Bomb disposal teams of police and army need a tracked robot that goes to a suspect device in their place. It must look at the device, lift it or set a disposal tool against it, and come back. It works in houses and streets, on stairs and over kerbs, in rain and mud, and is hosed down afterwards.

Operators steer it from cover by radio, or by cable where radio is barred. If the link fails, it must stop and leave the tool safe. A dead robot must be recoverable by towing. It travels in a van with a 24 V charger.

Tools already in service bolt on by four M8 screws on a 60 mm square, and fire from 24 V at 2 A.

We build 25 a year. We are a special-vehicle firm that fabricates, machines, paints and assembles. The usual suppliers serve us: foundries, forges, moulders, gear cutters, rubber and plastics firms, electronics assemblers and component dealers.

| Target or limit | Value |
|---|---|
| Payload | 20 kg, held 1.5 m ahead of the tracks |
| Reach without load | at least 2.4 m ahead of the tracks |
| Width of object gripped | up to 150 mm |
| Doorway to pass | 750 mm clear |
| Height when travelling | at most 1,300 mm |
| Mass without tools | at most 350 kg |
| Stairs | 35 degrees, risers of 190 mm |
| Speed on the level | at least 3.5 km/h |
| Running time | 2 h of mixed work |
| Control cable | at least 150 m |
| Works cost | at most £45,000 |

## Design

**1. Lifting and climbing want different machines**

I start from a 300 kg robot. For 20 kg held 1.5 m ahead of the tracks, the lever from the front axle is 1.574 m. With a reserve of 1.3, the centre of mass must lie 20 × 1.574 × 1.3 / 300 = 0.136 m behind that axle. So the axle belongs well forward, and here it stands 165 mm ahead of the arm's shoulder.

That spoils the climb. The front wheel with its belt has a radius of only 74 mm, and the belt leans back above it, so a 190 mm riser stops it. An axle fixed 305 mm further back leaves a good ramp, but puts most of the front battery ahead of the axle. Separate climbing arms would add two drives outside the tracks.

So the hull slides 305 mm on its track beams. Back, it lifts. Forward, the raised idler overhangs the front wheel and the belt forms a ramp of about 55 degrees.

Bronze shoes run on 40 × 15 mm stainless rails. One 4.5 kN ball screw actuator a side moves the hull, against at most 2.66 kN from the belt tensioner and 0.62 kN from a 25 degree slope.

**2. The belt path changes as the hull slides**

The idler must follow through 84 mm. A plain 1,500 N spring would give way in reverse, when the drive's peak of 140 N m puts at least 1,750 N into each belt run at the idler. A locking gas spring holds the idler rigidly, and is released only while the hull shifts with the tracks at rest.

**3. Two gears for each track**

- Stairs: 320 kg × 9.81 × sin 35° = 1,800 N.
- Turning on dry concrete, at a friction of 0.7 over an 850 mm wheelbase: about 800 N at each track.

A 600 W brushed motor drives each sprocket through a two-speed gearbox and a 26:54 spur pair. The sprocket's pitch radius is 80 mm.

- Low range: 100 N m gives 1,250 N a track, at 1.46 km/h.
- High range: 36 N m gives 450 N, at 4.0 km/h.

Only the low range pulls enough for both jobs, and only the high range is fast enough on the level. At 1,900 N of belt tension, two runs pull at most 3.8 kN on the sprocket, 52 mm outside the outer bearing. The belt then bends the 30 mm shaft to 75 MPa, and loads that 6206 bearing with 8.6 kN.

With four bolts out of each sprocket hub, the sprockets turn freely and a dead robot can be towed.

**4. Reach that folds over the deck**

The tracks turn the robot on the spot, so the arm needs no turntable. A 600 mm lower boom leans back over the deck and carries a telescopic upper boom with 600 mm of stroke. A fixed boom of the same reach would carry the grab 600 mm further ahead through every corridor.

The upper boom is a 55 mm square tube round a 40 mm one, both standing on a corner. Vee clamps then centre the outer tube and stop it turning, without seats machined on the tube. At full reach the payload bends the inner tube at the mouth by 20 × 9.81 × 1.71 = 336 N m, or 64 MPa.

**5. What each joint holds**

| Joint | Drive gives | 20 kg takes | Left for the arm |
|---|---|---|---|
| Shoulder | 2 × 6.8 kN × 111 mm = 1,510 N m | 341 N m | 1,170 N m |
| Elbow | 10 kN × 87 mm = 870 N m | 440 N m, elbow 0.5 m behind the shoulder | 430 N m |
| Head tilt | 24 N m × 30 × 0.30 = 216 N m | 154 N m | 60 N m |

The telescope's motor turns a Tr16×4 screw: 2 N m at 35% efficiency gives 1.1 kN. The head tilts by a 30:1 worm set, and its motor has a brake. Actuators, gear motors and the worm set are bought, since 25 robots a year don't pay for developing them.

**6. A wide grip from a narrow head**

Sliding jaws would need guides across the whole opening, where mud gets at them. Instead, two tubes pivot in a block 206 mm wide, and one M16 screw swings both by 45 mm levers. At 300 N a pad the screw pulls 6 kN; two 7201 bearings take its thrust both ways. Lifting 20 kg then needs a friction of 196 / 600 = 0.33 at the rubber pads.

**7. Power, stop and cables**

Two 12 V, 80 Ah lead-acid batteries cost less than lithium, and their 50 kg serve as ballast behind the front axle. The stop button opens the main contactor, so the brakes fall in. The tool circuit needs a key, an arming relay and a firing switch, and the relay shorts the tool until it is armed. A 200 m fibre drum stands on the rear hatch. A 458 MHz modem takes commands by radio; its range is to be tested. The van's 24 V charger, of up to 15 A, plugs into a socket on the deck.

Boom and actuator cables plug into the hull from outside. A coiled lead spans the telescope, and two hoses carry battery gas out through the belly.

**8. Making 25 a year**

A £10,000 mould would add £400 to each robot of the first year. I therefore avoid moulds, and shapes suit sheet, bar and plate:

- Hull and lower boom: mostly 5052 sheet, laser cut, bent and welded. Shoe seats are milled and boom bores reamed after welding, so that they line up.
- Cases, blocks and clamps: 6061 milled from plate, with related seats bored in one set-up. Only the grab's block is bored from both ends, and play at the motor's tang takes up the offset.
- Shafts: stainless 420 or C45, turned and ground. Gears: C45, hobbed and hardened.
- Wheels: acetal on aluminium sleeves. Claws: 42CrMo4, bent soft and then hardened.
- Gaskets, wiper and jaw pads: cut from sheet.

**9. Assembly and service**

1. Weld, machine and paint the hull, beams and lower boom.
2. Fit the shoes, track drives and shift actuators, then slide on the beams with their wheels.
3. Add idlers, tensioners, tracks and sprocket guards.
4. Fit the hull's electrics and batteries.
5. Pin on the lower boom and its actuators.
6. Build telescope, wrist and grab on a bench, then clamp them in.
7. Add camera head and boom cables, close the hatches, and fit the cable guide.

With the boom upright, the batteries lift out between the shoulder actuators. Two hand levers, two screws, two cable clips and one plug free the upper boom.

**10. Check against the brief**

| Target | Verdict |
|---|---|
| 20 kg at 1.5 m | Shoulder, elbow and head drives: enough for the payload; that the arm's own weight keeps within the last column of section 5 isn't shown, and must be worked out from the masses of its pieces. Grip on slippery cases: missed. Telescope under load, welded boom, tipping and dry grip: to be tested |
| Reach 2.4 m | Met: 2.75 m, hull back |
| Object 150 mm | Met: about 175 mm between the pads |
| Door 750 mm | Met with the cable guide trailing: 666 mm over the sprocket guards. Missed if the guide swings out, to about 900 mm; on radio it must be tied back until it has its return spring, and on cable the robot must back out of doors, so that the cable trails |
| Height 1,300 mm | Met: 1,130 mm |
| Mass 350 kg | Estimated at 300 kg; to be weighed |
| Stairs | Pull met, 2,500 N against 1,800 N; the climb is to be tested |
| Speed 3.5 km/h | Met: 4.0 km/h |
| 2 h of work | To be tested; allows 40 A on average at nominal capacity. Lead-acid gives less when emptied in 2 h, so the average draw must first be worked out against the maker's 2 h capacity |
| Cable 150 m | Met: 200 m |
| Tool mounting | Met: the four M8 threads lie free. The plate of head camera and lamp would take the tool's place there, so it hangs under the head's cheeks on four M5 screws of its own, with camera and lamp out at the sides. That leaves room for a tool flange just under 100 mm square |
| Tool supply, 24 V and 2 A | Wired and fused for it; to be tested with the control board |
| Towing | Met away from a device, once eight bolts are out. Beside one, nobody can take bolts out: a rope, shackled before each run to the 14 mm hole in the deck's rear edge and kept taut so that it stays out of the tracks, must drag it clear with these locked. Up stairs that takes a winch and at least 320 × 9.81 × (0.7 × cos 35° + sin 35°) = 3.6 kN. An M10 eye bolt like those in front is rated for only 2.3 kN; the deck behind the hole takes the pull at 3,600 / (2 × 15 × 10) = 12 MPa. Strength met; the drag is to be tested |
| Stop and safe tool on link loss | Safe tool: specified. Stop: not among the model's interlocks yet; when the link fails, the board must open the contactor. Both to be tested with the firmware |
| Rain, mud, hosing | To be tested |
| £45,000 | Not costed, which must be done before release; served by parts without moulds, brushed motors, lead-acid batteries and bought drives |

Trade-offs I accept, except where I name a change:

- At a friction of only 0.15, a box slips from the pads at 9.2 kg. To hold 20 kg with a reserve of 1.3, each pad must press with 1.3 × 196 / (2 × 0.15) = 850 N, so everything from motor to claws must be worked out anew; frail objects keep the 300 N. The first robot gets a 20 kg pull test, dry and wet.
- At full shift the belt wraps the sprocket by only 52 degrees. At the drive's peak, 1,260 N still seat its teeth against 1,750 × tan 12° = 370 N of lift.
- Without guards, fingers could get between belt and sprocket from the side. An 8 mm plate therefore stands 7 mm outside each belt, clear of it wherever the hull stands, and reaches 20 mm past the sprocket's rim. Mud still gets in, but drops out below. The hub bolts stay in reach through a 90 mm opening, whose collar leaves only 3 mm to the sprocket. The rest of the belt stays open, as does a gap of 9 mm at the drive case, so the isolator's key comes out before anyone touches a track.
- The cable guide swings freely, and can stick out sideways when no cable pulls it back. A light return spring must hold it to the rear. Its torque has to be worked out both ways: enough to bring the guide back on a side slope, and little enough for the fibre.
- The elbow's cable loop flexes more tightly than is good for a long life, and many cable runs are long between holds. Both stay open: the loop needs a wider bend, and the runs more clips.
- The grab screw's bearings may need a shim; the width tolerances of bearings and seat must settle that.
- Both aerial wires pass unlined hole edges in the deck, which can chafe them through. Each hole must get a grommet.
- Gas spring ratings must be confirmed when ordering.

**11. Not yet sure of its grip, its stop or every door**

The model that follows still lacks the stronger grip and the guide's spring, as well as the stop on link loss, the better cable runs and the grommets. All of these hold up its release.

design.py (build123d, millimetres) builds the pieces and their assembly, and ends with product, the parts list, where each made piece names the folder of its shop programs. Its other words: bodies: what moves as one, the first standing still; joins: how the copies of a body hold; joints: a tree, each at 0 in the pose drawn; stops: copies that meet at the end of a range; loops: pins that close a linkage; couples: gears, screws, belts and cables; springs: their two ends; order: each copy with the way it comes from, and how far; show: about six seconds of the product at work; carries: the load of its use; yearly: how many are made in a year; spec: the ratings, loads, sizes and flows of such a product; drives: what moves each axis; tools: tool points with their payload; harnesses: wires and cables with their ends, holds and runs, cut to length; tolerances: datums, sizes and fits that matter, by piece. Part 1 of 5:

FILE: design.py
"""Tracked bomb disposal robot: sliding hull, folding boom, telescope, tilting head and twin-tube grab.

The robot faces -y and its left side is +x. Pairs of numbers on the hull are (y, z).
"""
import math
from functools import cache

from build123d import *


# ---------------------------------------------------------------- standard sizes
PITCH = {3: 0.5, 4: 0.7, 5: 0.8, 6: 1, 8: 1.25, 10: 1.5, 12: 1.75, 16: 2}
CORE = {3: 2.5, 4: 3.3, 5: 4.2, 6: 5, 8: 6.8, 10: 8.5, 12: 10.2, 16: 14}
CLEAR = {3: 3.4, 4: 4.5, 5: 5.5, 6: 6.6, 8: 9, 10: 11}
CAP_HEAD = {3: (5.5, 2.5), 4: (7, 3), 5: (8.5, 4), 6: (10, 5), 8: (13, 6), 10: (16, 8)}  # across, key
BUTTON_HEAD = {3: (5.7, 2), 4: (7.6, 2.5), 5: (9.5, 3), 6: (10.5, 4), 8: (14, 5), 10: (17.5, 6)}  # across, key
HEX_HEAD = {8: (13, 5.3), 10: (16, 6.4), 12: (18, 7.5)}  # across flats, height
WASHERS = {5: (5.5, 18, 2), 8: (9, 28, 3), 12: (13.5, 44, 4)}  # ISO 7094: bore, outside, thickness
BEARINGS = {"6002": (15, 32, 9), "6206": (30, 62, 16), "3201": (12, 32, 16), "7201": (12, 32, 10), "7004": (20, 42, 12)}
SHOULDER_SCREWS = {12: (10, 16, 18, 9)}  # ISO 7379: thread, its length, head, its height
KEYWAY = {4: (4, 2.5, 1.8), 8: (7, 4, 3.3)}  # DIN 6885 by width: height, depth in shaft, in hub
BUSH_FLANGE = 1.5
SEAT_TIGHT, SEAT_SLIP, JOURNAL_TIGHT = 0.02, 0.02, 0.01  # bearing fits N6, H7 and k5
BORE_CLIP, SHAFT_CLIP = (65, 2.15, 2), (28.6, 1.6, 1.5)  # DIN 472 62 and DIN 471 30: groove, its width, ring
LEAD_IN = 0.5
EDGE_BREAK = 0.3  # milled on the cut edges of plates that are too long to tumble
BACKLASH = 0.06  # of the module, on each gear
SPLINE_MODULE, SPLINE_ANGLE, SPLINE_PLAY = 1.5, 20, 0.05  # involute splines; the play on shaft and hub each

# ---------------------------------------------------------------- running gear
TRACK_X, TRACK_W = 273, 90
CARCASS, CLEAT_H, CLEAT_W, CLEATS = 7, 15, 22, 42
LUG_H, LUG_W, LUG_LENGTH, LUG_FLANK = 10.5, 15, 54, 12  # the belt's inner teeth, two to a cleat; their flanks lean 12 degrees
CORD = 3  # from the belt's inner face to its cord, where belt and sprocket have the same pitch of 31.42
WHEEL_D, WHEEL_PITCH, WHEELS = 105, 170, 6
BELT_GIVE = 0.5  # the wheels press into the rubber
WHEEL_R = WHEEL_D / 2 - BELT_GIVE
WHEEL_Z = WHEEL_R + CARCASS + CLEAT_H
WHEEL_Y = [WHEEL_PITCH * (k - (WHEELS - 1) / 2) for k in range(WHEELS)]
DISC_IN, AXLE_END = 29, 39  # from the track's middle to a disc's inner face, and to its washer
DISC_DISH, DISC_SPOTS, DISC_RELIEF = 52, (10, 72, 6), 1  # on the outer face; the spots: across, pitch circle, count
SLEEVE_D, SLEEVE_FLANGE, SLEEVE_TIGHT, DISC_PLAY = 22, (44, 2.5), 0.08, 0.1  # the metal heart of a disc
HUB_D, HUB_SEAT = 42, 32.04  # the bearings' seats stay a slip fit once the hub is pressed in
BEAM_W, BEAM_H, BEAM_WALL, BEAM_NOSE = 55, 65, 5, 38
RAIL_X, RAIL_Z, RAIL_T, RAIL_H, RAIL_L = 198.5, 108, 15, 40, 900
RAIL_BOSS_Y = [y + WHEEL_PITCH / 2 for y in WHEEL_Y[:-1]]
SLIDE_PAD, SLIDE_PAD_RAMP, SLIDE_PAD_SCREWS, SLIDE_PAD_WEAR = (160, 50, 8), 4, (-50, 50), 2.5  # one to a bay, 1 mm over the teeth
RAIL_BOSS_L, RAIL_NECK, RAIL_SCREWS = 44, 22, (-11, 11)
SHOE_Y, SHOE_L, SHOE_W, SHOE_BOLTS, SHOE_LIP, SHOE_PLAY, SHOE_SIDE_PLAY = (-90, 305), 100, 35, 44, 8, 0.15, 0.25
UPPER_SHOE, KEEPER_SHOE = (28, 19), (16, 8)  # from the rail's edge to the shoe's back, and to its bolts
SPROCKET, SPROCKET_D, SPROCKET_TEETH, SPROCKET_PCD, SPROCKET_DISC_T = (530, 292), 155, 16, 112, 12
SPROCKET_HUB_D, SPROCKET_FLANGE, DRIVE_PCD, SPROCKET_FLOAT, SPROCKET_POCKET = 46, (80, 6), 64, 0.3, 15
SPROCKET_R = SPROCKET_D / 2 - BELT_GIVE
SPROCKET_GUARD_X, SPROCKET_GUARD_T, GUARD_COLLAR = 325, 8, (90, 102, 8)  # 7 from the belt's edge, which can drift 2.3
GUARD_STUB_D, GUARD_SCREWS = 24, [(120, -38), (120, 38)]  # ahead of the sprocket's axis, inside the belt's loop
IDLER, IDLER_ANGLE, IDLER_TRAVEL = (-338, 342), 160, (-54, 44)  # the belt needs -49 to 35 of this over the hull's shift
CARRIER_L, IDLER_RODS, IDLER_ROD_D, IDLER_ROD_SEAT = 62, 32, 19.96, 34
SLIDE_L, SLIDE_H, SLIDE_POST, SLIDE_TAIL_W, SLIDE_TAIL_BOLT = 90, 98, 16, 30, -262
# The gas spring's tube: cap 12, gas 72, separating piston 16, stroke and reserve 102, valve piston 30, seal and guide 30
STRUT_SHUT, STRUT_STROKE, STRUT_D, STRUT_STUD, STRUT_ROD, STRUT_SEAT = 265, 100, 28, 10, 163, 44
RELEASE_D, RELEASE_L, RELEASE_LEAD = 30, 40, (20, 0, 30)
BRACKET_T, BRACKET_LOCK, BRACKET_SLOT = 12, (-222, 218), (30, 143)  # the slot: length, direction from its bolt
CLEVIS_W, CLEVIS_GAP, CLEVIS_H, CLEVIS_THROAT, PIN_D, EYE_W = 54, 26, 46, 22, 12, 25
STUB_SEAT, STUB_D, GUSSET, GUSSET_RISE = 24, 38, (130, 60, 6), 25
BRACE_T, BRACE_H = 12, 25
SHIFT_PIN = (-415, WHEEL_Z + BEAM_H / 2 + CLEVIS_H)
STAY_Y, STAY_T = -62, 6

# ---------------------------------------------------------------- actuators
LONG_SHUT, LONG_STROKE, SHORT_SHUT, SHORT_STROKE = 506, 305, 455, 254
RAM_SHUT, RAM_STROKE = 515, 300  # the shoulder's pair shuts before the lead reel comes down on it
ROD_D, COVER_D, MOTOR_OFFSET = 25, 40, 80
SHIFT_CASE, BOOM_CASE = (60, 175, 270), (35, 105, 195)  # from the rear pin: gearbox from, to, motor's end
SHIFT_ANCHOR = (SHIFT_PIN[0] + LONG_SHUT + LONG_STROKE, SHIFT_PIN[1])

# ---------------------------------------------------------------- hull
HULL_X, SIDE_T, SKIN_T, DECK_T, BEND_R = 190, 8, 5, 10, 8
INSIDE_X = HULL_X - SIDE_T
DECK_Z, BELLY_Z, CHIN_Z, STERN_Z = 380, 125, 258, 198
UNDER_DECK, FLOOR_Z = DECK_Z - DECK_T, BELLY_Z + SKIN_T
VISOR_Y, NOSE_Y, FRONT_Y, REAR_Y, SHELF_Y = -345, -315, -240, 618, 665
COVER_T, COVER_LAP = 5, 17
GASKET_FREE, GASKET_T, GASKET_STOP = 3, 2, 10  # closed-cell EPDM, squeezed by a third down to its stop rings
HATCHES = {"battery": (3, 272, 218, 3, 3), "service": (385, 220, 400, 3, 5)}  # middle y, opening, screws across, along
FRONT_PLATE, FRONT_PLATE_Z, FRONT_BOLTS = (360, 105, 6), 184, (330, 70)
PANEL, PANEL_SCREWS = (160, 60, 3), 144
LAMP_X, LAMP_Z, LAMP, LAMP_SCREWS = 58, 308, (108, 78, 30), [(-46, -31), (46, 31)]
LAMP_GUARD_T, LAMP_GUARD_BAR = 4, 6
HOOP_D, HOOP_AT, HOOP_SPAN, HOOP_REACH, HOOP_R = 10, (305, 292), 130, 100, 25
DATA_PLATE, DATA_PLATE_AT = (50, 32, 2), (-5, 248)
FRONT_CAMERA, REAR_CAMERA = (-148, 308), (135, 260)  # x, z
HANDLE_X, HANDLE_Y, HANDLE_H, HANDLE_D, HANDLE_WALL, HANDLE_R = 176, (-325, -145), 115, 20, 3, 50
TOW_EYE = (92, -331)  # x, y
TOW_HOLE, TOW_HOLE_D = (0, 643), 14  # for the shackle of the rope that drags a dead robot clear
POST, POST_D, POST_BORE, POST_H = (165, 590), 30, 20, 240
POST_FOOT_D, POST_FOOT_WALL, POST_FOOT_H = 40, 4, 100
GUIDE_POST, GUIDE_POST_D, GUIDE_POST_H = (150, 644), 32, 75
SWIVEL_D, SWIVEL_L, SWIVEL_GROOVE, GUIDE_THREAD, FAIRLEAD_THREAD = 20, 45, (15, 6, 14), 16, 30  # the groove: across, from, to
GUIDE_D, GUIDE_STEM, GUIDE_BEND, GUIDE_RISE, GUIDE_L, GUIDE_LEVEL, GUIDE_SWING = 12, 26, 30, 18, 330, 50, 28
FAIRLEAD_D, FAIRLEAD_L = 42, 44
FAIRLEAD_THROAT, FAIRLEAD_RISE, FAIRLEAD_SEAT, FIBRE_BEND = 14, 28, 20, 30  # the eye stands above the rod
DRUM_Y, DRUM_Z, DRUM_FEET = 510, 490, (150, 90)
SWITCH_X, ISOLATOR_Y, STOP_Y, ISOLATOR_SCREWS = 156, 467, 537, 58
SIDE_SOCKET, SOCKET_H = (60, 245), 14
BOOM_SOCKET, FIRING_SOCKET, DECK_SOCKET = (50, -240), (-70, -296), (40, 149)  # x, y
ARMING_SWITCH = (125, 312)  # x, z on the rear wall, away from the tool
ACTUATOR_CABLE = 7.5
VENT = (90, -160)  # x, y; evens out the pressure in the hull

# ---------------------------------------------------------------- inside the hull
GEAR_MODULE, PINION_TEETH, GEAR_TEETH, GEAR_W, GEAR_GAP, CASE_ANGLE = 2.5, 26, 54, 18, 3, 245
GEAR_CENTRES = GEAR_MODULE * (PINION_TEETH + GEAR_TEETH) / 2
CASE_T, CASE_POCKET, CASE_BOSS, CASE_DOME, CASE_SUNK = 29, 23, 50, 36, 7  # 9 from the belt's edge, which can drift 2.3
GEAR_SPLINES, PINION_SPLINES = 23, 14
CASE_SCREWS = [(-79, 0), (-14, 78), (-14, -78), (85, 54), (85, -54), (146, 20), (146, -20)]
CASE_DOWELS = [(55, 63), (55, -63)]
RING_PCD, RING_SPIGOT, RING_PLAY, RING_LIP, RING_BACK, MOTOR_PCD, MOTOR_SPIGOT = 88, 72, 0.07, 2, -17, 76, 50
CLIPS_AT = -RING_LIP - BEARINGS["6206"][2]  # the inner bearing's back, from the outside of the hull
BATTERY, BATTERY_Y, TERMINAL = (260, 168, 208), (-150, 19), (95, 50, 3)  # BCI group 24
GAS_PORT, GAS_OUTLET_X, GAS_OUTLET_H = (-120, 20, 6), -162, 8
FRAME_T, FRAME_W, FRAME_PLAY = 12, 15, 1
EYE_D, EYE_SPAN, EYE_H, EYE_R, EYE_Y, STRAP_W, STRAP_T = 8, 70, 32, 16, (-258, 135), 35, 1.5
TRAY, TRAY_Y, TRAY_Z, PILLARS = (210, 250, 3), 315, 262, (110, 180)
BOARD, BOARD_HOLES, STANDOFF_H = (200, 240, 1.6), (94, 114), 10
CONTROLLER, CONTROLLER_AT, CONTROLLER_SCREWS = (160, 130, 40), (0, 280), (130, 100)  # on the rear wall: x, z
POWER_BOX, POWER_BOX_AT, POWER_BOX_SCREWS = (70, 100, 50), (-128, 262), 70
RADIO, RADIO_Y, RADIO_SCREWS = (100, 100, 90), 478, 70

# ---------------------------------------------------------------- boom
SHOULDER, LOWER_L, LOWER_ANGLE, BOOM_ANGLE = (-260, 445), 600, 40, 8
PIVOT_D, SHAFT_D, BUSH_D = 25, 24.96, 28
PLATE_T, PLATE_W, PLATE_CORNER, WIDE_IN, NARROW_IN, CRANK, CRANK_R = 12, 80, 26, 113, 54, (300, 455), 25
CHEEK_X, CHEEK_T, CHEEK_SCREWS = 127, 20, (-64, -45, 45, 64)
MEMBER, MEMBER_AT, TOP_MEMBER_AT, PUSH_AT, ELBOW_BASE_AT = (60, 40, 5), 240, 490, 190, 17
ANCHOR_BAR, ANCHOR_BAR_AT, SHAFT_FLAT = (70, 30), 50, (8, 1)
RAM_X, RAM_ANCHOR = 155, (405, DECK_Z + CLEVIS_H)
BOX_PLATE, TOOL_BOX, TOOL_BOX_AT, TOOL_BOX_SCREWS = (216, 470, 106, 5), (170, 100, 80), 378, (150, 80)
TOOL_BOX_IN, TOOL_BOX_OUT = (415, -32), (415, 32)  # along the boom, across
TRUNK_CLIP, FIRING_CLIP = 66, -81  # on the cross member
REEL, REEL_ARM_T = (470, -140), 10
LEAD_ARM_AT, LEAD_ARM_L, LEAD_ARM_ANGLE = 335, 255, 148
BOOM_RISE, ELBOW_PIN = 75, (150, -66)  # the tube's axis above the elbow; the actuator's pin from that axis
OUTER, OUTER_WALL, OUTER_R, TAIL_U, MOUTH_U = 55, 4, 8, -340, 860
INNER, INNER_WALL, INNER_R = 40, 5, 5
STROKE, EXTENDED, SCREW_LEAD = 600, 30, 4
NUT_HOME, NUT_FLANGE, PISTON_L, PLUG_L, NUT_PCD = 45, 8, 40, 30, 33
TUBE_SLIP, TUBE_RUN = 0.25, 0.4  # play of plugs and of guides on drawn tube, which holds 0.2
GUIDE_SLEEVE, GUIDE_FLANGE, TUBE_SCREW, TAIL_SPIGOT = 33, 10, 16, 30
WIPER_FREE, WIPER_T, WIPER_GRIP, WIPER_PLATE_T, WIPER_PCD = 3, 2.6, 0.4, 2, 62
DRAIN_D, GREASE_WAY = 5, 35  # the grease way lies just ahead of the nut, from the piston's back
CLAMP_W, CLAMP_H, CLAMP_T, CLAMP_BOLT, CLAMPS_U, CAMERA_U = 104, 47, 36, 43, (-50, 85), 320
TAIL_MODULE, TAIL_TEETH, TAIL_GEAR_W, TAIL_R, TAIL_DEPTH, TAIL_FLOOR, TAIL_COVER_T = 1.5, 48, 12, 48, 42, 14, 4
TAIL_CENTRES = TAIL_MODULE * TAIL_TEETH
TAIL_SCREWS = [(x, y) for x, rise in ((-31, 31), (TAIL_CENTRES / 2, 38), (TAIL_CENTRES + 31, 31)) for y in (rise, -rise)]
TAIL_MOTOR_L, TAIL_MOTOR_PCD, KEEPER_PCD = 220, 50, 44
SHELF_T, PAN_AXIS, PAN_PCD, TILT_RISE = 8, (110, 180), 60, 78  # ahead of the clamp, to the left: the camera swings clear of clamp and boom
BOOM_BOX, BOOM_BOX_AT, BOOM_BOX_SCREWS = (90, 110, 46), (85, 45), [(62, 62), (115, 80)]  # ahead of the clamp, to the left

# ---------------------------------------------------------------- wrist, head and grab
WRIST_U, HEAD_ANGLE = 1215, -72.5
WRIST_IN, WRIST_T, TUBE_END, WRIST_PLUG_L, WRIST_PLUG_BODY = 29, 10, -265, 55, 46
PLUG_BOLTS, PLUG_SCREWS = [(a, b) for a in (11, 35) for b in (-16, 16)], (14, 38)
WORM_MODULE, WORM_D, WORM_L, WORM_TEETH, WHEEL_W, WORM_CENTRES = 3, 36, 48, 30, 24, 63.2
WHEEL_HUB, WHEEL_HUB_L = 44, 52
WORM_LEAD, WORM_ANGLE = math.pi * WORM_MODULE, math.degrees(math.atan(WORM_MODULE / WORM_D))
BLOCK_IN, BLOCK_T, BLOCK_H, BLOCK_SCREW, FLANGE_SCREWS = 38, 28, 62, (7, 24), (35, 50)
WORM_CASE_D, WORM_CASE_WALL, WORM_CASE_SCREWS = 108, 4, [(-40, 12), (40, 12)]
HEAD_MOTOR_L, TILT_SHAFT_OUT, TANG, TANG_DEPTH = 140, 42, 6, 10.5
TANG_SLOT = TANG + 0.1  # takes up the offset between the motor's seat and the bearings'
SUMP_T, SUMP_SCREWS = 5, (BLOCK_IN + 20, 9)
WRIST_BOX, WRIST_BOX_AT, WRIST_BOX_EAR, COIL_SOCKET = (90, 54, 36), (-125, 6), WRIST_IN + WRIST_T / 2, -16
HEAD_IN, HEAD_T, SQUARE = 40.7, 10, 19
TILT_HUB_D, TILT_FLANGE, TILT_PCD = 36, (64, 10), 50
GRAB_AT, TUBE_Y, NOSE_Y_AT, LEVER_NOSE = (336, 49), 70, 25, 14
CROSS_W, CROSS_L, CROSS_GAP, CROSS_T, CROSS_ROOM, KEEL_Z = 206, 84, 44, 8, 46, -85
KEEL_BOLTS, LID_SCREWS = [(x, z) for x in (-15, 15) for z in (-72, -46)], (65, 68)
THRUST_LIP, THRUST_CAP, THRUST_SCREWS, THRUST_SUNK = 4, (42, 62, 14), (26, 48), 6.5
THRUST_FROM = CROSS_ROOM / 2 + THRUST_LIP
THRUST_TO = THRUST_FROM + 2 * BEARINGS["7201"][2]
TOOL_FACE, CAMERA_PLATE_T = 60, 6  # four M8 holes on this square
TUBE_D, TUBE_WALL, TUBE_FROM, TUBE_TO = 32, 3, -70, 275
SOCKET_D, SOCKET_L, CLAW_FROM, CLAW_SCREWS = 38, 57, 302, (9, 22)
SOCKET_SPIGOT, SOCKET_PINS, SOCKET_PIN_D = 60, (15, 45), 6  # back from the tube's end
CLAW_ROOT = 28
CLAW_T, CLAW_FLAT, CLAW_R, CLAW_BEND, CLAW_TIP, FINGER_W = 6, 118, 18, 55, 34, 24
JAW_L, JAW_W, JAW_TAB, JAW_FACE, JAW_SCREWS, PAD_T = 36, 20, 11, 26, (-8, 8), 10
HEAD_CAMERA, HEAD_LAMP = (-75, -82), (-60, 82)  # from the cross block: along the tubes, to the left
COIL_PATH = [(500, -78, -66), (570, -92, -54), (660, -98, -40), (765, -78, -44), (865, -25, -66)]
COIL_R, COIL_TURNS, COIL_WIRE = 16, 30, 9


# ================================================================ frames
def side(x, y, z, out=1, turn=0):
    """A frame whose z points across the robot and whose x is turned from +y toward +z."""
    return Plane((x, y, z), (0, math.cos(math.radians(turn)), math.sin(math.radians(turn))), (out, 0, 0)).location


def facing(at, way, x_dir=None):
    return Plane(origin=at, x_dir=x_dir, z_dir=way).location


def point(frame, *at):
    return [round(v, 3) for v in (frame * Pos(*at)).position]


def way(frame, *to):
    return [round(v, 6) for v in (frame * Pos(*to)).position - frame.position]


def aimed(a, b, out=1):
    """The frame of a strut that is pinned at a and points at b."""
    return side(*a, out, math.degrees(math.atan2(b[2] - a[2], b[1] - a[1])))


def polar(pcd, count, start=45):
    return [(pcd / 2 * math.cos(a), pcd / 2 * math.sin(a)) for a in (math.radians(start + 360 * k / count) for k in range(count))]


def corners(w, h, x=0, y=0):
    return [(x + i * w / 2, y + j * h / 2) for i in (-1, 1) for j in (-1, 1)]


def lifted(points, z):
    return [Pos(x, y, z) for x, y in points]


def flats(across, z):
    """A frame on each face of a square tube that stands on its corner."""
    return [Rot(0, 0, a) * facing((across / 2, 0, z), (1, 0, 0)) for a in (45, 135, 225, 315)]


def hatch_screws(name):
    _, w, h, nx, ny = HATCHES[name]
    w, h = w + COVER_LAP, h + COVER_LAP
    return [(w * (i / (nx - 1) - 0.5), h * (j / (ny - 1) - 0.5)) for i in range(nx) for j in range(ny) if i in (0, nx - 1) or j in (0, ny - 1)]


FLIP = Rot(180, 0, 0)
ALONG = facing((0, 0, 0), (1, 0, 0), (0, 0, 1))  # z along a link, x to the link's z
ON_TOP = facing((0, 0, 0), (0, 1, 0), (1, 0, 0))  # z out of a link's back, x along it
LOWER = side(0, *SHOULDER, 1, LOWER_ANGLE)
UPPER = side(*point(LOWER, LOWER_L, 0), -1, 180 - BOOM_ANGLE) * Pos(0, BOOM_RISE)
TAIL = UPPER * Pos(TAIL_U, 0) * ALONG
WRIST = UPPER * Pos(WRIST_U, 0)
WORM_GEAR = WRIST * FLIP  # y points down, to the worm
WRIST_BOX_ON = WRIST * Pos(*WRIST_BOX_AT) * ON_TOP
HEAD = WRIST * Rot(0, 0, HEAD_ANGLE)
GRAB = HEAD * Pos(*GRAB_AT) * ON_TOP
FINGER = Pos(CLAW_FLAT, 0, -CLAW_R) * Rot(0, CLAW_BEND, 0) * Pos(JAW_L / 2, 0, CLAW_R + CLAW_T)  # the jaw's seat on a claw
CASE = Pos(*SPROCKET) * Rot(0, 0, CASE_ANGLE)  # the drive case on the hull's side
SLIDE = Pos(*IDLER) * Rot(0, 0, IDLER_ANGLE)  # the idler's slide on the hull's side; x runs forward from the idler's axis
SLIDE_FRONT = IDLER_TRAVEL[0] - CARRIER_L - BUSH_FLANGE
IDLER_ROD_END = SLIDE_FRONT - SLIDE_L - BUSH_FLANGE - IDLER_TRAVEL[1]
STRUT_BASE = IDLER_TRAVEL[0] - STRUT_SEAT - STRUT_SHUT - 1
SLIDE_BOLTS = corners(SLIDE_L - 30, 2 * IDLER_RODS, SLIDE_FRONT - SLIDE_L / 2) + [(SLIDE_TAIL_BOLT, 0)]
BRACKET_BOLTS = [tuple(point(SLIDE, *p)[:2]) for p in SLIDE_BOLTS]
RELEASE_GLAND = tuple(round(v) for v in point(SLIDE, STRUT_BASE - SLIDE_POST - RELEASE_LEAD[2], 0)[:2])
INNER_FROM = NUT_HOME + EXTENDED + NUT_FLANGE + PISTON_L
INNER_L = WRIST_U + TUBE_END - TAIL_U - INNER_FROM
BOARD_SCREWS = [(i * BOARD_HOLES[0], j * BOARD_HOLES[1]) for i in (-1, 0, 1) for j in (-1, 0, 1)]

# ================================================================ features
UP, DOWN = (Align.CENTER, Align.CENTER, Align.MIN), (Align.CENTER, Align.CENTER, Align.MAX)


def boss(d, z0, z1, mode=Mode.ADD):
    with Locations((0, 0, z0)):
        Cylinder(d / 2, z1 - z0, align=UP, mode=mode)


def bore(d, z0, z1):
    boss(d, z0, z1, Mode.SUBTRACT)


def block(x0, x1, y0, y1, z0, z1, mode=Mode.ADD):
    with Locations(((x0 + x1) / 2, (y0 + y1) / 2, (z0 + z1) / 2)):
        Box(abs(x1 - x0), abs(y1 - y0), abs(z1 - z0), mode=mode)


def drilled(places, d, depth):
    with Locations(*places):
        bore(d, -depth, 0)


def tapped(places, d, depth):
    """Blind threads, drilled three pitches deeper."""
    drilled(places, d, depth)
    drilled(places, CORE[d], depth + 3 * PITCH[d])


def holes(points, d):
    with Locations(*points):
        Circle(d / 2, mode=Mode.SUBTRACT)


def outline(points, r, mode=Mode.ADD):
    """A polygon with rounded corners."""
    if sum(a[0] * b[1] - b[0] * a[1] for a, b in zip(points, points[1:] + points[:1])) < 0:
        points = points[::-1]
    face = Face(Wire.make_polygon(points))
    add(face.fillet_2d(r, face.vertices()) if r else face, mode=mode)


def belt_line(circles, grow=0):
    """Arcs and tangents round circles (x, y, r) that are listed anticlockwise."""
    rounds = [(Vector(x, y), r + grow) for x, y, r in circles]
    normals = [(b - a).normalized().rotate(Axis.Z, -math.degrees(math.acos((ra - rb) / (b - a).length)))
               for (a, ra), (b, rb) in zip(rounds, rounds[1:] + rounds[:1])]
    edges = []
    for k, (centre, r) in enumerate(rounds):
        (ahead, r_ahead), n0, n1 = rounds[(k + 1) % len(rounds)], normals[k - 1], normals[k]
        wrap = math.degrees(math.atan2(n0.cross(n1).Z, n0.dot(n1))) % 360
        edges.append(Edge.make_three_point_arc(centre + n0 * r, centre + n0.rotate(Axis.Z, wrap / 2) * r, centre + n1 * r))
        edges.append(Edge.make_line(centre + n1 * r, ahead + n1 * r_ahead))
    return edges


def wrapped(*circles, grow=0, mode=Mode.ADD):
    add(Face(Wire(belt_line(circles, grow))), mode=mode)


def lead_in(builder, *rims, size=LEAD_IN):
    """Chamfers the round edges given as (diameter, z)."""
    chamfer([e for e in builder.edges().filter_by(GeomType.CIRCLE) for d, z in rims
             if abs(e.radius - d / 2) < 0.01 and abs(e.arc_center.Z - z) < 0.01 and abs(e.normal().Z) > 0.99], size)


def bearing_seat(code):
    return round(BEARINGS[code][1] - SEAT_TIGHT, 2), BEARINGS[code][2]


def keyseat(d, width, length, z, hand=1):
    """A closed keyway on the +x or -x side of a shaft along z."""
    with BuildSketch(Plane((hand * d / 2, 0, z), (0, 0, 1), (1, 0, 0))) as seat:
        SlotOverall(length, width)
    extrude(seat.sketch, KEYWAY[width][1], both=True, mode=Mode.SUBTRACT)


def hub_keyway(d, width, z0, z1):
    block(0, d / 2 + KEYWAY[width][2], -width / 2, width / 2, z0, z1, Mode.SUBTRACT)


def hexagon(across, z0, z1, mode=Mode.ADD):
    with BuildSketch(Plane.XY.offset(z0)) as six:
        RegularPolygon(across / 2, 6, major_radius=False)
    extrude(six.sketch, z1 - z0, mode=mode)


def screw_heads(places, d):
    """Socket heads on a bought unit."""
    with Locations(*places):
        boss(d, 0, d / 3)
        bore(d / 2, d / 6, d / 3)


def gear_face(module, teeth, backlash, helix=0, flank_angle=20, radii=None):
    """Involute teeth, one of them on +x; radii: of root and tip, where these aren't the usual ones."""
    slant = math.cos(math.radians(helix))
    pitch, pressure = module * teeth / 2 / slant, math.atan(math.tan(math.radians(flank_angle)) / slant)
    base, (root, tip) = pitch * math.cos(pressure), radii or (pitch - 1.25 * module, pitch + module)

    def flank(r, tooth, hand):
        roll = math.acos(min(base / r, 1))
        half = math.pi / 2 / teeth - backlash / 2 / pitch + math.tan(pressure) - pressure - math.tan(roll) + roll
        angle = 2 * math.pi * tooth / teeth + hand * half
        return Vector(r * math.cos(angle), r * math.sin(angle))

    start, edges = root if helix or base - root < 0.2 else base, []
    for k in range(teeth):
        for hand in (-1, 1):
            edges.append(Edge.make_three_point_arc(*(flank(r, k, hand) for r in (start, (start + tip) / 2, tip))))
            if start > root:
                edges.append(Edge.make_line(flank(root, k, hand), flank(start, k, hand)))
        edges += [Edge.make_line(flank(tip, k, -1), flank(tip, k, 1)), Edge.make_line(flank(root, k, 1), flank(root, k + 1, -1))]
    return Face(Wire(edges))


def spline_face(teeth, hub=False):
    """The section of a splined shaft, or of the broach for its hub."""
    pitch = SPLINE_MODULE * teeth / 2
    radii = (pitch - 0.5 * SPLINE_MODULE, pitch + 1.2 * SPLINE_MODULE) if hub else None
    return gear_face(SPLINE_MODULE, teeth, -SPLINE_PLAY if hub else SPLINE_PLAY, flank_angle=SPLINE_ANGLE, radii=radii)


def folded(points, t, r):
    """The section of a sheet whose middle line runs through the points, with bends of inside radius r."""
    with BuildSketch() as section:
        with BuildLine():
            FilletPolyline(*points, radius=r + t / 2)
        trace(line_width=t)
    return section.sketch


# ================================================================ made pieces: hull
BELLY_LINE = [(FRONT_Y + SKIN_T, BELLY_Z + SKIN_T / 2), (REAR_Y - STERN_Z + BELLY_Z, BELLY_Z + SKIN_T / 2),
              (REAR_Y - SKIN_T / 2, STERN_Z), (REAR_Y - SKIN_T / 2, UNDER_DECK)]
NOSE_LINE = [(FRONT_Y + SKIN_T / 2, BELLY_Z), (FRONT_Y + SKIN_T / 2, CHIN_Z),
             (NOSE_Y + SKIN_T / 2, CHIN_Z), (NOSE_Y + SKIN_T / 2, UNDER_DECK)]
SHOE_HOLES = [(y + j * SHOE_BOLTS / 2, RAIL_Z + k * (RAIL_H / 2 + bolts)) for y in SHOE_Y for k, (_, bolts) in ((1, UPPER_SHOE), (-1, KEEPER_SHOE)) for j in (-1, 1)]
SHOE_SEAT = HULL_X + SHOE_W / 2 - RAIL_X - RAIL_T / 2  # its depth in the hull's side
EAR_Z = RAIL_Z - RAIL_H / 2 - KEEPER_SHOE[0] - 4  # the hull's lowest edges are skids beside the keeper shoes
RAIL_HOLES = [(y + a, 0) for y in RAIL_BOSS_Y for a in RAIL_SCREWS]
FLOOR_M6 = corners(*PILLARS, 0, TRAY_Y) + [(0, RADIO_Y + k * RADIO_SCREWS / 2) for k in (-1, 1)]
GAS_OUTLETS = [(GAS_OUTLET_X, y + GAS_PORT[1]) for y in BATTERY_Y]
STRAP_EYES = list(zip(EYE_Y, (CHIN_Z + SKIN_T / 2, FLOOR_Z)))
REAR_M6 = corners(*CONTROLLER_SCREWS, *CONTROLLER_AT) + [(POWER_BOX_AT[0], POWER_BOX_AT[1] + k * POWER_BOX_SCREWS / 2) for k in (-1, 1)]


def side_blank():
    ears = [(y + k * (SHOE_L / 2 + flare), z) for y in SHOE_Y
            for k, flare, z in ((-1, 80, BELLY_Z), (-1, 0, EAR_Z), (1, 0, EAR_Z), (1, 80, BELLY_Z))]
    with BuildPart() as plate:
        with BuildSketch():
            outline([(VISOR_Y, UNDER_DECK), (NOSE_Y - 3, CHIN_Z - 5), (FRONT_Y - 3, CHIN_Z - 5), (FRONT_Y - 3, BELLY_Z), *ears,
                     (REAR_Y - 68, BELLY_Z), (REAR_Y + 3, STERN_Z - 2), (REAR_Y + 3, UNDER_DECK)], 2)
            holes(SHOE_HOLES, CLEAR[8])
            holes(BRACKET_BOLTS, CLEAR[10])
            holes([SHIFT_ANCHOR], 20.2)
            holes([BRACKET_LOCK], 8)
            holes([SIDE_SOCKET], 16)  # M16 x 1.5
            holes([RELEASE_GLAND], 12)  # M12 x 1.5
            with Locations(CASE):
                holes([(0, 0)], RING_SPIGOT)
                holes([(GEAR_CENTRES, 0)], MOTOR_SPIGOT)
                holes(CASE_SCREWS, 6)
                holes(CASE_DOWELS, 5)
        extrude(amount=SIDE_T)
    return plate.part


def hull_side(outside):
    """The side with its countersinks, which lie under the drive case, and the shoes' seats, whose upper edges carry the hull."""
    with BuildPart() as plate:
        add(side_blank())
        with BuildSketch(Plane.XY.offset(SIDE_T if outside > 0 else 0)):
            with Locations(*[(y, RAIL_Z + RAIL_H / 2 + UPPER_SHOE[0]) for y in SHOE_Y]):
                RectangleRounded(SHOE_L + 10, RAIL_Z, 10.5, align=(Align.CENTER, Align.MAX))
        extrude(amount=SHOE_SEAT, both=True, mode=Mode.SUBTRACT)
        face = CASE * (Pos(0, 0, SIDE_T) if outside > 0 else FLIP)
        with Locations(*[face * Pos(*p) for p in polar(RING_PCD, 4)]):
            CounterSinkHole(CLEAR[6] / 2, 6.8, SIDE_T, 90)
        with Locations(*[face * Pos(GEAR_CENTRES, 0) * Pos(*p) for p in polar(MOTOR_PCD, 4)]):
            CounterSinkHole(CLEAR[8] / 2, 9.04, SIDE_T, 90)
    return plate.part


def make_left_side():
    return hull_side(1)


def make_right_side():
    return hull_side(-1)


def make_belly():
    with BuildPart() as belly:
        extrude(Plane.YZ * folded(BELLY_LINE, SKIN_T, BEND_R), INSIDE_X, both=True)
        drilled(lifted(FLOOR_M6, FLOOR_Z), CLEAR[6], SKIN_T)
        drilled(lifted(GAS_OUTLETS, FLOOR_Z), 10, SKIN_T)
        drilled([facing((x, REAR_Y, z), (0, 1, 0)) for x, z in REAR_M6], CLEAR[6], SKIN_T)
        drilled([facing((REAR_CAMERA[0], REAR_Y, REAR_CAMERA[1]), (0, 1, 0))], 16, SKIN_T)  # M16 x 1.5
        drilled([facing((ARMING_SWITCH[0], REAR_Y, ARMING_SWITCH[1]), (0, 1, 0))], 22, SKIN_T)  # M22 x 1.5
    return belly.part


def make_nose():
    ahead = (0, -1, 0)
    with BuildPart() as nose:
        extrude(Plane.YZ * folded(NOSE_LINE, SKIN_T, BEND_R), INSIDE_X, both=True)
        drilled([facing((x, FRONT_Y, z), ahead) for x, z in corners(*FRONT_BOLTS, 0, FRONT_PLATE_Z)], CLEAR[8], SKIN_T)
        for x in (-LAMP_X, LAMP_X):
            drilled([facing((x, NOSE_Y, LAMP_Z), ahead)], 14, SKIN_T)
            drilled([facing((x + a, NOSE_Y, LAMP_Z + b), ahead) for a, b in LAMP_SCREWS], 5, SKIN_T)
        drilled([facing((FRONT_CAMERA[0], NOSE_Y, FRONT_CAMERA[1]), ahead)], 16, SKIN_T)  # M16 x 1.5
    return nose.part


def make_deck():
    with BuildPart() as deck:
        with BuildSketch():
            with Locations((0, (VISOR_Y + SHELF_Y) / 2)):
                RectangleRounded(2 * HULL_X, SHELF_Y - VISOR_Y, 6)
            for name, (y, w, h, *_) in HATCHES.items():
                with Locations((0, y)):
                    RectangleRounded(w, h, 6, mode=Mode.SUBTRACT)
                    holes(hatch_screws(name), 5)
            for k in (-1, 1):
                holes([(k * (CHEEK_X + CHEEK_T / 2), SHOULDER[0] + y) for y in CHEEK_SCREWS] + [(k * TOW_EYE[0], TOW_EYE[1])], 10)
                holes([(k * POST[0], POST[1])], 18)
                holes([(k * x, y) for x, y in (DECK_SOCKET, VENT)], 16)  # M16 x 1.5
            holes([(SWITCH_X, STOP_Y)], 12)  # M12 x 1.5
            holes([FIRING_SOCKET], 16)  # M16 x 1.5
            holes([BOOM_SOCKET], 25)  # M25 x 1.5
            holes([(-SWITCH_X, STOP_Y), (SWITCH_X, ISOLATOR_Y)], 22)  # M22 x 1.5: stop button, charging socket
            holes([(-SWITCH_X, ISOLATOR_Y)], 43)
            holes([(-SWITCH_X, ISOLATOR_Y + k * ISOLATOR_SCREWS / 2) for k in (-1, 1)], 5)
            holes([GUIDE_POST], CLEAR[10])
            holes([TOW_HOLE], TOW_HOLE_D)
        extrude(amount=DECK_T)
    return deck.part


def hatch_plate(name, t, frame=False):
    _, w, h, *_ = HATCHES[name]
    with BuildPart() as plate:
        with BuildSketch():
            RectangleRounded(w + 2 * COVER_LAP, h + 2 * COVER_LAP, 8)
            if frame:
                RectangleRounded(w, h, 6, mode=Mode.SUBTRACT)
            elif name == "service":
                holes(corners(*DRUM_FEET, 0, DRUM_Y - HATCHES[name][0]), CLEAR[6])
            holes(hatch_screws(name), GASKET_STOP if frame else CLEAR[5])
        extrude(amount=t)
    return plate.part


def make_battery_cover():
    return hatch_plate("battery", COVER_T)


def make_service_cover():
    return hatch_plate("service", COVER_T)


def make_battery_gasket():
    return hatch_plate("battery", GASKET_FREE, frame=True)


def make_service_gasket():
    return hatch_plate("service", GASKET_FREE, frame=True)


def make_front_plate():
    with BuildPart() as plate:
        with BuildSketch():
            RectangleRounded(*FRONT_PLATE[:2], 10)
            holes(corners(*FRONT_BOLTS), CLEAR[8])
            holes(polar(PANEL_SCREWS, 2, 0), 4)
        extrude(amount=FRONT_PLATE[2])
    return plate.part


def make_number_panel():
    with BuildPart() as panel:
        with BuildSketch():
            RectangleRounded(*PANEL[:2], 5)
            holes(polar(PANEL_SCREWS, 2, 0), CLEAR[4])
        extrude(amount=PANEL[2])
    return panel.part


def make_handle():
    span = HANDLE_Y[1] - HANDLE_Y[0]
    with BuildPart() as handle:
        with BuildLine(Plane.YZ) as path:
            FilletPolyline((0, 0), (0, HANDLE_H), (span, HANDLE_H), (span, 0), radius=HANDLE_R)
        with BuildSketch():
            Circle(HANDLE_D / 2)
            Circle(HANDLE_D / 2 - HANDLE_WALL, mode=Mode.SUBTRACT)
        sweep(path=path.line)
    return handle.part


def make_aerial_post():
    with BuildPart() as post:
        boss(POST_D, 0, POST_H)
        bore(POST_BORE, 0, POST_H)
        drilled([facing((0, POST_D / 2, POST_H - 15), (0, 1, 0))], 6, POST_D / 2)
    return post.part


def make_post_foot():
    """A sleeve round the post's lower part, welded to the deck."""
    return ring(POST_FOOT_D - 2 * POST_FOOT_WALL, POST_FOOT_D, POST_FOOT_H)


KEEP_SCREW = facing((0, GUIDE_POST_D / 2, GUIDE_POST_H - SWIVEL_L + sum(SWIVEL_GROOVE[1:]) / 2), (0, 1, 0))


def make_guide_post():
    with BuildPart() as post:
        boss(GUIDE_POST_D, 0, GUIDE_POST_H)
        bore(SWIVEL_D, GUIDE_POST_H - SWIVEL_L, GUIDE_POST_H)
        bore(10, 0, 18)  # M10
        bore(CORE[10], 0, GUIDE_POST_H)
        drilled([KEEP_SCREW], 6, GUIDE_POST_D / 2)
        lead_in(post, (GUIDE_POST_D, 0), (GUIDE_POST_D, GUIDE_POST_H), (SWIVEL_D, GUIDE_POST_H), size=1)
    return post.part


def make_guide_swivel():
    """Turns in the post, where a screw's tip in its groove keeps it."""
    d, (neck, *groove) = SWIVEL_D - 0.15, SWIVEL_GROOVE
    with BuildPart() as swivel:
        boss(d, 0, groove[0])
        boss(neck, *groove)
        boss(d, groove[1], SWIVEL_L)
        lead_in(swivel, (d, 0), (d, SWIVEL_L))
        tapped([Pos(0, 0, SWIVEL_L)], GUIDE_D, GUIDE_THREAD + 3)
    return swivel.part


def make_guide_rod():
    """Its end is bent level, so that the eye looks along the tether."""
    slope = Vector(1, 0, 0).rotate(Axis.Y, -GUIDE_RISE)
    with BuildPart() as rod:
        with BuildLine(Plane.XZ) as path:
            stem = Line((0, 0), (0, GUIDE_STEM))
            bend = JernArc(stem @ 1, (0, 1), GUIDE_BEND, GUIDE_RISE - 90)
            arm = Line(bend @ 1, bend @ 1 + slope * GUIDE_L)
            knee = JernArc(arm @ 1, arm % 1, GUIDE_BEND, -GUIDE_RISE)
            Line(knee @ 1, knee @ 1 + (GUIDE_LEVEL, 0))
        with BuildSketch():
            Circle(GUIDE_D / 2)
        sweep(path=path.line)
    return rod.part


def make_fairlead():
    """A bell mouth at each end bends the fibre on 30 mm or more, up to 40 degrees off the axis z."""
    half = FAIRLEAD_L / 2
    with BuildPart() as eye:
        with BuildSketch():
            wrapped((0, 0, FAIRLEAD_D / 2), (0, -FAIRLEAD_RISE, 10.5))
        extrude(amount=half, both=True)
        with BuildSketch(Plane.XZ):
            Rectangle(FAIRLEAD_D / 2, FAIRLEAD_L, align=(Align.MIN, Align.CENTER))
            holes([(FAIRLEAD_THROAT / 2 + FIBRE_BEND, 0)], 2 * FIBRE_BEND)
        revolve(axis=Axis.Z, mode=Mode.SUBTRACT)
        fillet([e for e in eye.edges() if e.is_closed], 4)
        tapped([Pos(0, -FAIRLEAD_RISE, -half) * FLIP], GUIDE_D, FAIRLEAD_SEAT + 3)
    return eye.part


def make_battery_frame():
    """Guides the batteries at both sides and chocks them behind; the nose stops them in front."""
    half, front, rear = BATTERY[0] / 2 + FRAME_PLAY, BATTERY_Y[0] - BATTERY[1] / 2 + FRAME_W, BATTERY_Y[1] + BATTERY[1] / 2 + FRAME_PLAY
    with BuildPart() as frame:
        block(-half - FRAME_W, half + FRAME_W, front, rear + FRAME_W, 0, FRAME_T)
        block(-half, half, front, rear, 0, FRAME_T, Mode.SUBTRACT)
        fillet(frame.edges().filter_by(Axis.Z), 4)
    return frame.part


def hoop(d, span, height, r):
    with BuildPart() as rod:
        with BuildLine(Plane.XZ) as path:
            FilletPolyline((0, 0), (0, height), (span, height), (span, 0), radius=r)
        with BuildSketch():
            Circle(d / 2)
        sweep(path=path.line)
    return rod.part


def make_strap_eye():
    return hoop(EYE_D, EYE_SPAN, EYE_H, EYE_R)


def make_guard_hoop():
    """Keeps a slack track off the shift actuator's gearbox."""
    return hoop(HOOP_D, HOOP_SPAN, HOOP_REACH, HOOP_R)


def make_lamp_guard():
    w, h, _ = LAMP
    with BuildPart() as guard:
        with BuildSketch():
            RectangleRounded(w + 4, h + 4, 10)
            RectangleRounded(w - 14, h - 14, 18, mode=Mode.SUBTRACT)
            Rectangle(w, LAMP_GUARD_BAR)
            holes(LAMP_SCREWS, CLEAR[5])
        extrude(amount=LAMP_GUARD_T)
    return guard.part


def make_data_plate():
    with BuildPart() as plate:
        with BuildSketch():
            RectangleRounded(*DATA_PLATE[:2], 6)
        extrude(amount=DATA_PLATE[2])
    return plate.part


def make_board_tray():
    with BuildPart() as tray:
        with BuildSketch():
            RectangleRounded(*TRAY[:2], 8)
            holes(corners(*PILLARS), CLEAR[6])
            holes(BOARD_SCREWS, 3)
        extrude(amount=TRAY[2])
    return tray.part


def make_control_board():
    with BuildPart() as board:
        with BuildSketch():
            Rectangle(*BOARD[:2])
            holes(BOARD_SCREWS, 3.2)
        extrude(amount=BOARD[2])
    return board.part


def make_tray_pillar():
    height = TRAY_Z - FLOOR_Z
    with BuildPart() as pillar:
        boss(16, 0, height)
        tapped([FLIP, Pos(0, 0, height)], 6, 15)
    return pillar.part


def clevis(heel, toe, sole=0):
    """Welded on by its foot, which a low sole may lengthen; the pin lies on the z axis."""
    with BuildPart() as fork:
        with BuildSketch() as profile:
            wrapped((0, 0, 15), (heel + 1, 1 - CLEVIS_H, 1), (toe - 1, 1 - CLEVIS_H, 1))
            if sole:
                with Locations((toe, 5 - CLEVIS_H)):
                    RectangleRounded(2 * sole, 10, 1)
                fillet([v for v in profile.vertices() if abs(v.Y + CLEVIS_H - 10) < 0.1 and v.X < toe], 10.5)
        extrude(amount=CLEVIS_W / 2, both=True)
        block(-CLEVIS_H, CLEVIS_H, -CLEVIS_THROAT, 16, -CLEVIS_GAP / 2, CLEVIS_GAP / 2, Mode.SUBTRACT)
        bore(PIN_D, 0, CLEVIS_W / 2)
        bore(10, -CLEVIS_W / 2, 0)
        lead_in(fork, (PIN_D, CLEVIS_W / 2))
    return fork.part


def make_clevis():
    return clevis(-22, 22)


def make_elbow_clevis():
    return clevis(5, 39, sole=20)


def make_shift_stub():
    """Welded on; its deep counterbore takes the bending of the shoulder screw."""
    length, (thread, reach, *_) = TRACK_X - CLEVIS_GAP / 2 - HULL_X, SHOULDER_SCREWS[PIN_D]
    with BuildPart() as part:
        boss(STUB_D, 0, length)
        boss(20, -6, 0)
        bore(PIN_D, length - STUB_SEAT, length)
        tapped([Pos(0, 0, length - STUB_SEAT)], thread, reach + 4)
        lead_in(part, (20, -6), (STUB_D, length), (PIN_D, length))
    return part.part


def make_stub_gusset():
    length, height, t = GUSSET
    with BuildPart() as gusset:
        with BuildSketch():
            outline([(0, 8), (8, 0), (length, 0), (length, 5), (5, height), (0, height)], 1)
        extrude(amount=t / 2, both=True)
    return gusset.part


def make_ear_brace():
    """An arch under the belly that keeps the two ears from bending in."""
    drop = BELLY_Z - EAR_Z - 8
    with BuildPart() as brace:
        with BuildSketch() as arch:
            outline([(k * x, z) for k in (1, -1) for x, z in ((INSIDE_X, 0), (INSIDE_X, -drop), (INSIDE_X - 18, -drop), (INSIDE_X - 90, -BRACE_H))[::k]], 0)
            fillet([v for v in arch.vertices() if abs(v.Y + BRACE_H) < 0.1], 60)
        extrude(amount=BRACE_T / 2, both=True)
    return brace.part


def make_actuator_stay():
    """A fork on the hull's side that steadies the shift actuator's tube; it arches over the shoe and the road wheels."""
    reach = TRACK_X - HULL_X
    with BuildPart() as stay:
        with BuildSketch():
            outline([(-reach, 14), (-42, 14), (-18, -27), (10, -27), (10, 28), (-20, 28), (-reach, 55)], 2)
            with Locations((20, 0)):
                SlotCenterToCenter(40, COVER_D + 1, mode=Mode.SUBTRACT)
        extrude(amount=STAY_T / 2, both=True)
    return stay.part


# ================================================================ made pieces: track drive
CASE_SEAT = (BEARINGS["6206"][1] + SEAT_SLIP, CASE_POCKET + BEARINGS["6206"][2] + 1)  # the outer bearing floats

def make_drive_case():
    with BuildPart() as case:
        with BuildSketch():
            wrapped((0, 0, 86), (125, -44, 8), (148, -20, 8), (148, 20, 8), (125, 44, 8))
        extrude(amount=CASE_T)
        boss(78, CASE_T, CASE_BOSS)
        with Locations((GEAR_CENTRES, 0)):
            boss(46, CASE_T, CASE_DOME)
            bore(36, 0, CASE_DOME - 4)
        with BuildSketch():  # room for the gears
            wrapped((0, 0, 72), (GEAR_CENTRES, 0, 38))
        extrude(amount=CASE_POCKET, mode=Mode.SUBTRACT)
        bore(CASE_SEAT[0], 0, CASE_SEAT[1])
        bore(52, 0, CASE_BOSS)  # shaft seal 40 x 52 x 7
        drilled(lifted(CASE_SCREWS, CASE_T), CLEAR[6], CASE_T)
        drilled(lifted(CASE_SCREWS, CASE_T), 11, CASE_SUNK)
        drilled([p * FLIP for p in lifted(CASE_DOWELS, 0)], 5.02, 10)
        lead_in(case, (CASE_SEAT[0], CASE_POCKET), (52, CASE_BOSS))
    return case.part


def make_bearing_ring():
    """Locates the shaft: its bearing lies between the lip and a circlip."""
    seat, (groove, width, _), back = bearing_seat("6206")[0], BORE_CLIP, SIDE_T + CLIPS_AT
    with BuildPart() as ring:
        boss(76, RING_BACK, 0)
        boss(104, -12, 0)
        boss(RING_SPIGOT - RING_PLAY, 0, SIDE_T)
        bore(54, RING_BACK, SIDE_T)
        bore(seat, RING_BACK, SIDE_T - RING_LIP)
        bore(groove, back - width, back)
        lead_in(ring, (104, -12), (RING_SPIGOT - RING_PLAY, SIDE_T), (seat, RING_BACK))
        drilled(lifted(polar(RING_PCD, 4), 0), 6, 12)
    return ring.part


def make_output_shaft():
    """The ends of its splines are the shoulders for the two bearings."""
    middle = TRACK_X - HULL_X
    start, end, (groove, width, _) = CLIPS_AT - 5, middle + DISC_IN + SPROCKET_FLANGE[1] - 0.5, SHAFT_CLIP
    with BuildPart() as shaft:
        boss(30 + JOURNAL_TIGHT, start, CLIPS_AT - width)
        boss(groove, start, CLIPS_AT)
        boss(30 + JOURNAL_TIGHT, CLIPS_AT, CASE_POCKET + 16)
        boss(29.98, CASE_POCKET + 16, end)
        extrude(Pos(0, 0, -RING_LIP) * spline_face(GEAR_SPLINES), RING_LIP + CASE_POCKET, dir=(0, 0, 1))
        lead_in(shaft, (30 + JOURNAL_TIGHT, start), (29.98, end), size=1)
        keyseat(30, 8, 50, middle + SPROCKET_FLANGE[1] / 2)
        tapped([Pos(0, 0, end)], 12, 25)
    return shaft.part


def gear_blank(teeth, splines, hub_from, hub_to):
    pilot = SPLINE_MODULE * (splines - 1)
    with BuildPart() as blank:
        boss(GEAR_MODULE * (teeth + 2), 0, GEAR_W)
        boss(40, hub_from, hub_to)
        bore(pilot, hub_from, hub_to)
        lead_in(blank, (pilot, hub_from), (pilot, hub_to))
    return blank.part


def splined_gear(teeth, splines, hub_from, hub_to):
    blank = gear_blank(teeth, splines, hub_from, hub_to)
    with BuildPart() as gear:
        add(blank)
        boss(44, hub_from, hub_to, Mode.INTERSECT)
        extrude(gear_face(GEAR_MODULE, teeth, BACKLASH * GEAR_MODULE), GEAR_W, dir=(0, 0, 1))
        extrude(spline_face(splines, hub=True), hub_to, dir=(0, 0, 1), both=True, mode=Mode.SUBTRACT)
    return gear.part


def make_drive_gear():
    return splined_gear(GEAR_TEETH, GEAR_SPLINES, -GEAR_GAP - RING_LIP, CASE_POCKET - GEAR_GAP)


def make_drive_pinion():
    return splined_gear(PINION_TEETH, PINION_SPLINES, 0, GEAR_W)


def make_seal_sleeve():
    """Its collar keeps the sprocket on the hub."""
    length = TRACK_X - DISC_IN - SPROCKET_FLOAT - HULL_X - CASE_POCKET - 16
    with BuildPart() as sleeve:
        boss(40, 0, length)
        boss(54, length - 2.5, length)
        bore(30.05, 0, length)
        lead_in(sleeve, (40, 0), (54, length), (30.05, 0), (30.05, length))
    return sleeve.part


def make_sprocket_hub():
    """Drives the sprocket by four bolts; with these out, the sprocket turns on the greased hub and the robot can be towed."""
    start, end = -DISC_IN - SPROCKET_FLOAT, DISC_IN + SPROCKET_FLANGE[1]
    with BuildPart() as hub:
        boss(SPROCKET_HUB_D - 0.06, start, DISC_IN)
        boss(SPROCKET_FLANGE[0], DISC_IN, end)
        bore(30, start, end)
        lead_in(hub, (SPROCKET_HUB_D - 0.06, start), (SPROCKET_FLANGE[0], end), (30, start), (30, end))
        hub_keyway(30, 8, start, end)
        drilled(lifted(polar(DRIVE_PCD, 4), end), 8.4, SPROCKET_FLANGE[1])
    return hub.part


def make_sprocket():
    with BuildPart() as sprocket:
        with BuildSketch() as profile:
            Circle(SPROCKET_D / 2)
            with PolarLocations(SPROCKET_R, SPROCKET_TEETH):
                SlotOverall(2 * SPROCKET_POCKET, LUG_W + 3, mode=Mode.SUBTRACT)
            fillet([v for v in profile.vertices() if math.hypot(v.X, v.Y) > SPROCKET_R], 2)
            holes(polar(80, 4, 0), 22)
            holes([(0, 0)], SPROCKET_HUB_D)
        extrude(amount=DISC_IN, both=True)
        lead_in(sprocket, (SPROCKET_HUB_D, DISC_IN), (SPROCKET_HUB_D, -DISC_IN))
        tapped(lifted(polar(DRIVE_PCD, 4), DISC_IN), 8, 22)
        tapped([turn * p for turn in (Pos(), FLIP) for p in lifted(polar(SPROCKET_PCD, 4), DISC_IN)], 6, 16)
    return sprocket.part


def make_guard_stub():
    """Welded to the hull's side; carries the sprocket guard."""
    length = SPROCKET_GUARD_X - HULL_X
    with BuildPart() as part:
        boss(GUARD_STUB_D, 0, length)
        tapped([Pos(0, 0, length)], 8, 20)
    return part.part


def make_sprocket_guard():
    """Fits both sides; the hub's bolts are reached through its opening."""
    with BuildPart() as guard:
        with BuildSketch():
            wrapped((0, 0, 98), (118, -60, 20), (118, 60, 20))
            holes([(0, 0)], GUARD_COLLAR[0])
        extrude(amount=SPROCKET_GUARD_T)
        with Locations(*lifted(GUARD_SCREWS, SPROCKET_GUARD_T)):
            CounterSinkHole(CLEAR[8] / 2, 9.04, SPROCKET_GUARD_T, 90)
    return guard.part


def make_guard_collar():
    """Welded round the guard's opening; keeps fingers from the sprocket's rim."""
    return ring(*GUARD_COLLAR)


def make_sprocket_disc():
    with BuildPart() as disc:
        boss(SPROCKET_D, 0, SPROCKET_DISC_T)
        bore(90, 0, SPROCKET_DISC_T)
        with Locations(*lifted(polar(SPROCKET_PCD, 4), SPROCKET_DISC_T)):
            CounterSinkHole(CLEAR[6] / 2, 6.8, SPROCKET_DISC_T, 90)
    return disc.part


# ================================================================ made pieces: track frames
UNDER_BEAM = facing((0, -BEAM_H / 2, 0), (0, -1, 0), (1, 0, 0))


def make_track_beam():
    with BuildPart() as beam:
        with BuildSketch(Plane.YZ):
            Rectangle(BEAM_H, BEAM_W)
            Rectangle(BEAM_H - 2 * BEAM_WALL, BEAM_W - 2 * BEAM_WALL, mode=Mode.SUBTRACT)
        extrude(amount=WHEEL_Y[-1] + BEAM_NOSE, both=True)
        with BuildSketch():  # round ends clear the belt's teeth
            SlotCenterToCenter(2 * WHEEL_Y[-1], 2 * BEAM_NOSE)
            holes([(y, 0) for y in WHEEL_Y], HUB_D)
        extrude(amount=BEAM_W, both=True, mode=Mode.INTERSECT)
        lead_in(beam, (HUB_D, BEAM_W / 2))
        drilled([UNDER_BEAM * Pos(y + a, 0) for y in RAIL_BOSS_Y for a in SLIDE_PAD_SCREWS], 5, BEAM_WALL)  # M5
    return beam.part


def make_slide_pad():
    """The belt's teeth slide on it when a kerb or a stair lifts them between two wheels; its screws lie below the wear depth."""
    length, width, t = SLIDE_PAD
    with BuildPart() as pad:
        Box(length, width, t, align=UP)
        chamfer(pad.edges().group_by(Axis.Z)[-1].filter_by(Axis.Y), SLIDE_PAD_RAMP)
        with Locations(*[(x, 0, t) for x in SLIDE_PAD_SCREWS]):
            CounterSinkHole(CLEAR[5] / 2, 5.68 + SLIDE_PAD_WEAR, t, 90)
    return pad.part


def make_rail_boss(stock=0):
    """Stands on the beam's inner face, with y up from the wheels' axes; its neck passes between the shoes."""
    length, rise = TRACK_X - BEAM_W / 2 - RAIL_X - RAIL_T + stock, RAIL_Z - WHEEL_Z
    low, high = rise - RAIL_NECK / 2, rise + RAIL_NECK / 2
    with BuildPart() as part:
        with BuildSketch(Plane.YZ) as profile:
            outline([(-24, 0), (high, 0), (high, length), (low, length), (low, 16), (-24, 6)], 0)
            fillet([v for v in profile.vertices() if abs(v.Y - 16) < 0.1], 6.5)
        extrude(amount=RAIL_BOSS_L / 2, both=True)
        drilled(lifted([(a, rise) for a in RAIL_SCREWS], length), 8, length)
    return part.part


def make_rail():
    with BuildPart() as rail:
        with BuildSketch() as bar:
            Rectangle(RAIL_L, RAIL_H)
            chamfer(bar.vertices(), 3)
        extrude(amount=RAIL_T)
        with Locations(*lifted(RAIL_HOLES, RAIL_T)):
            CounterSinkHole(CLEAR[8] / 2, 9.04, RAIL_T, 90)
    return rail.part


def shoe(back, bolts):
    """The rail's edge, y = 0, runs in a groove with flared ends; the face at -z is bolted to the hull."""
    end, groove = SHOE_L / 2, RAIL_T / 2 + SHOE_SIDE_PLAY
    with BuildPart() as part:
        with BuildSketch():
            outline([(k * x, y) for k in (1, -1) for x, y in ((end, -SHOE_LIP), (end, back - 10), (end - 14, back))[::k]], 2)
        extrude(amount=SHOE_W / 2, both=True)
        with BuildSketch(Plane.XZ.offset(-SHOE_PLAY)):
            outline([(k * x, k * z) for k in (1, -1) for x, z in ((end, groove + 1.5), (end - 6, groove), (6 - end, groove), (-end, groove + 1.5))], 0)
        extrude(amount=SHOE_LIP + SHOE_PLAY, mode=Mode.SUBTRACT)
        tapped([Pos(k * SHOE_BOLTS / 2, bolts, -SHOE_W / 2) * FLIP for k in (-1, 1)], 8, 21)
    return part.part


def make_shoe():
    return shoe(*UPPER_SHOE)


def make_keeper_shoe():
    """Set up to the rail on a feeler gauge, within the play of its bolts."""
    return shoe(*KEEPER_SHOE)
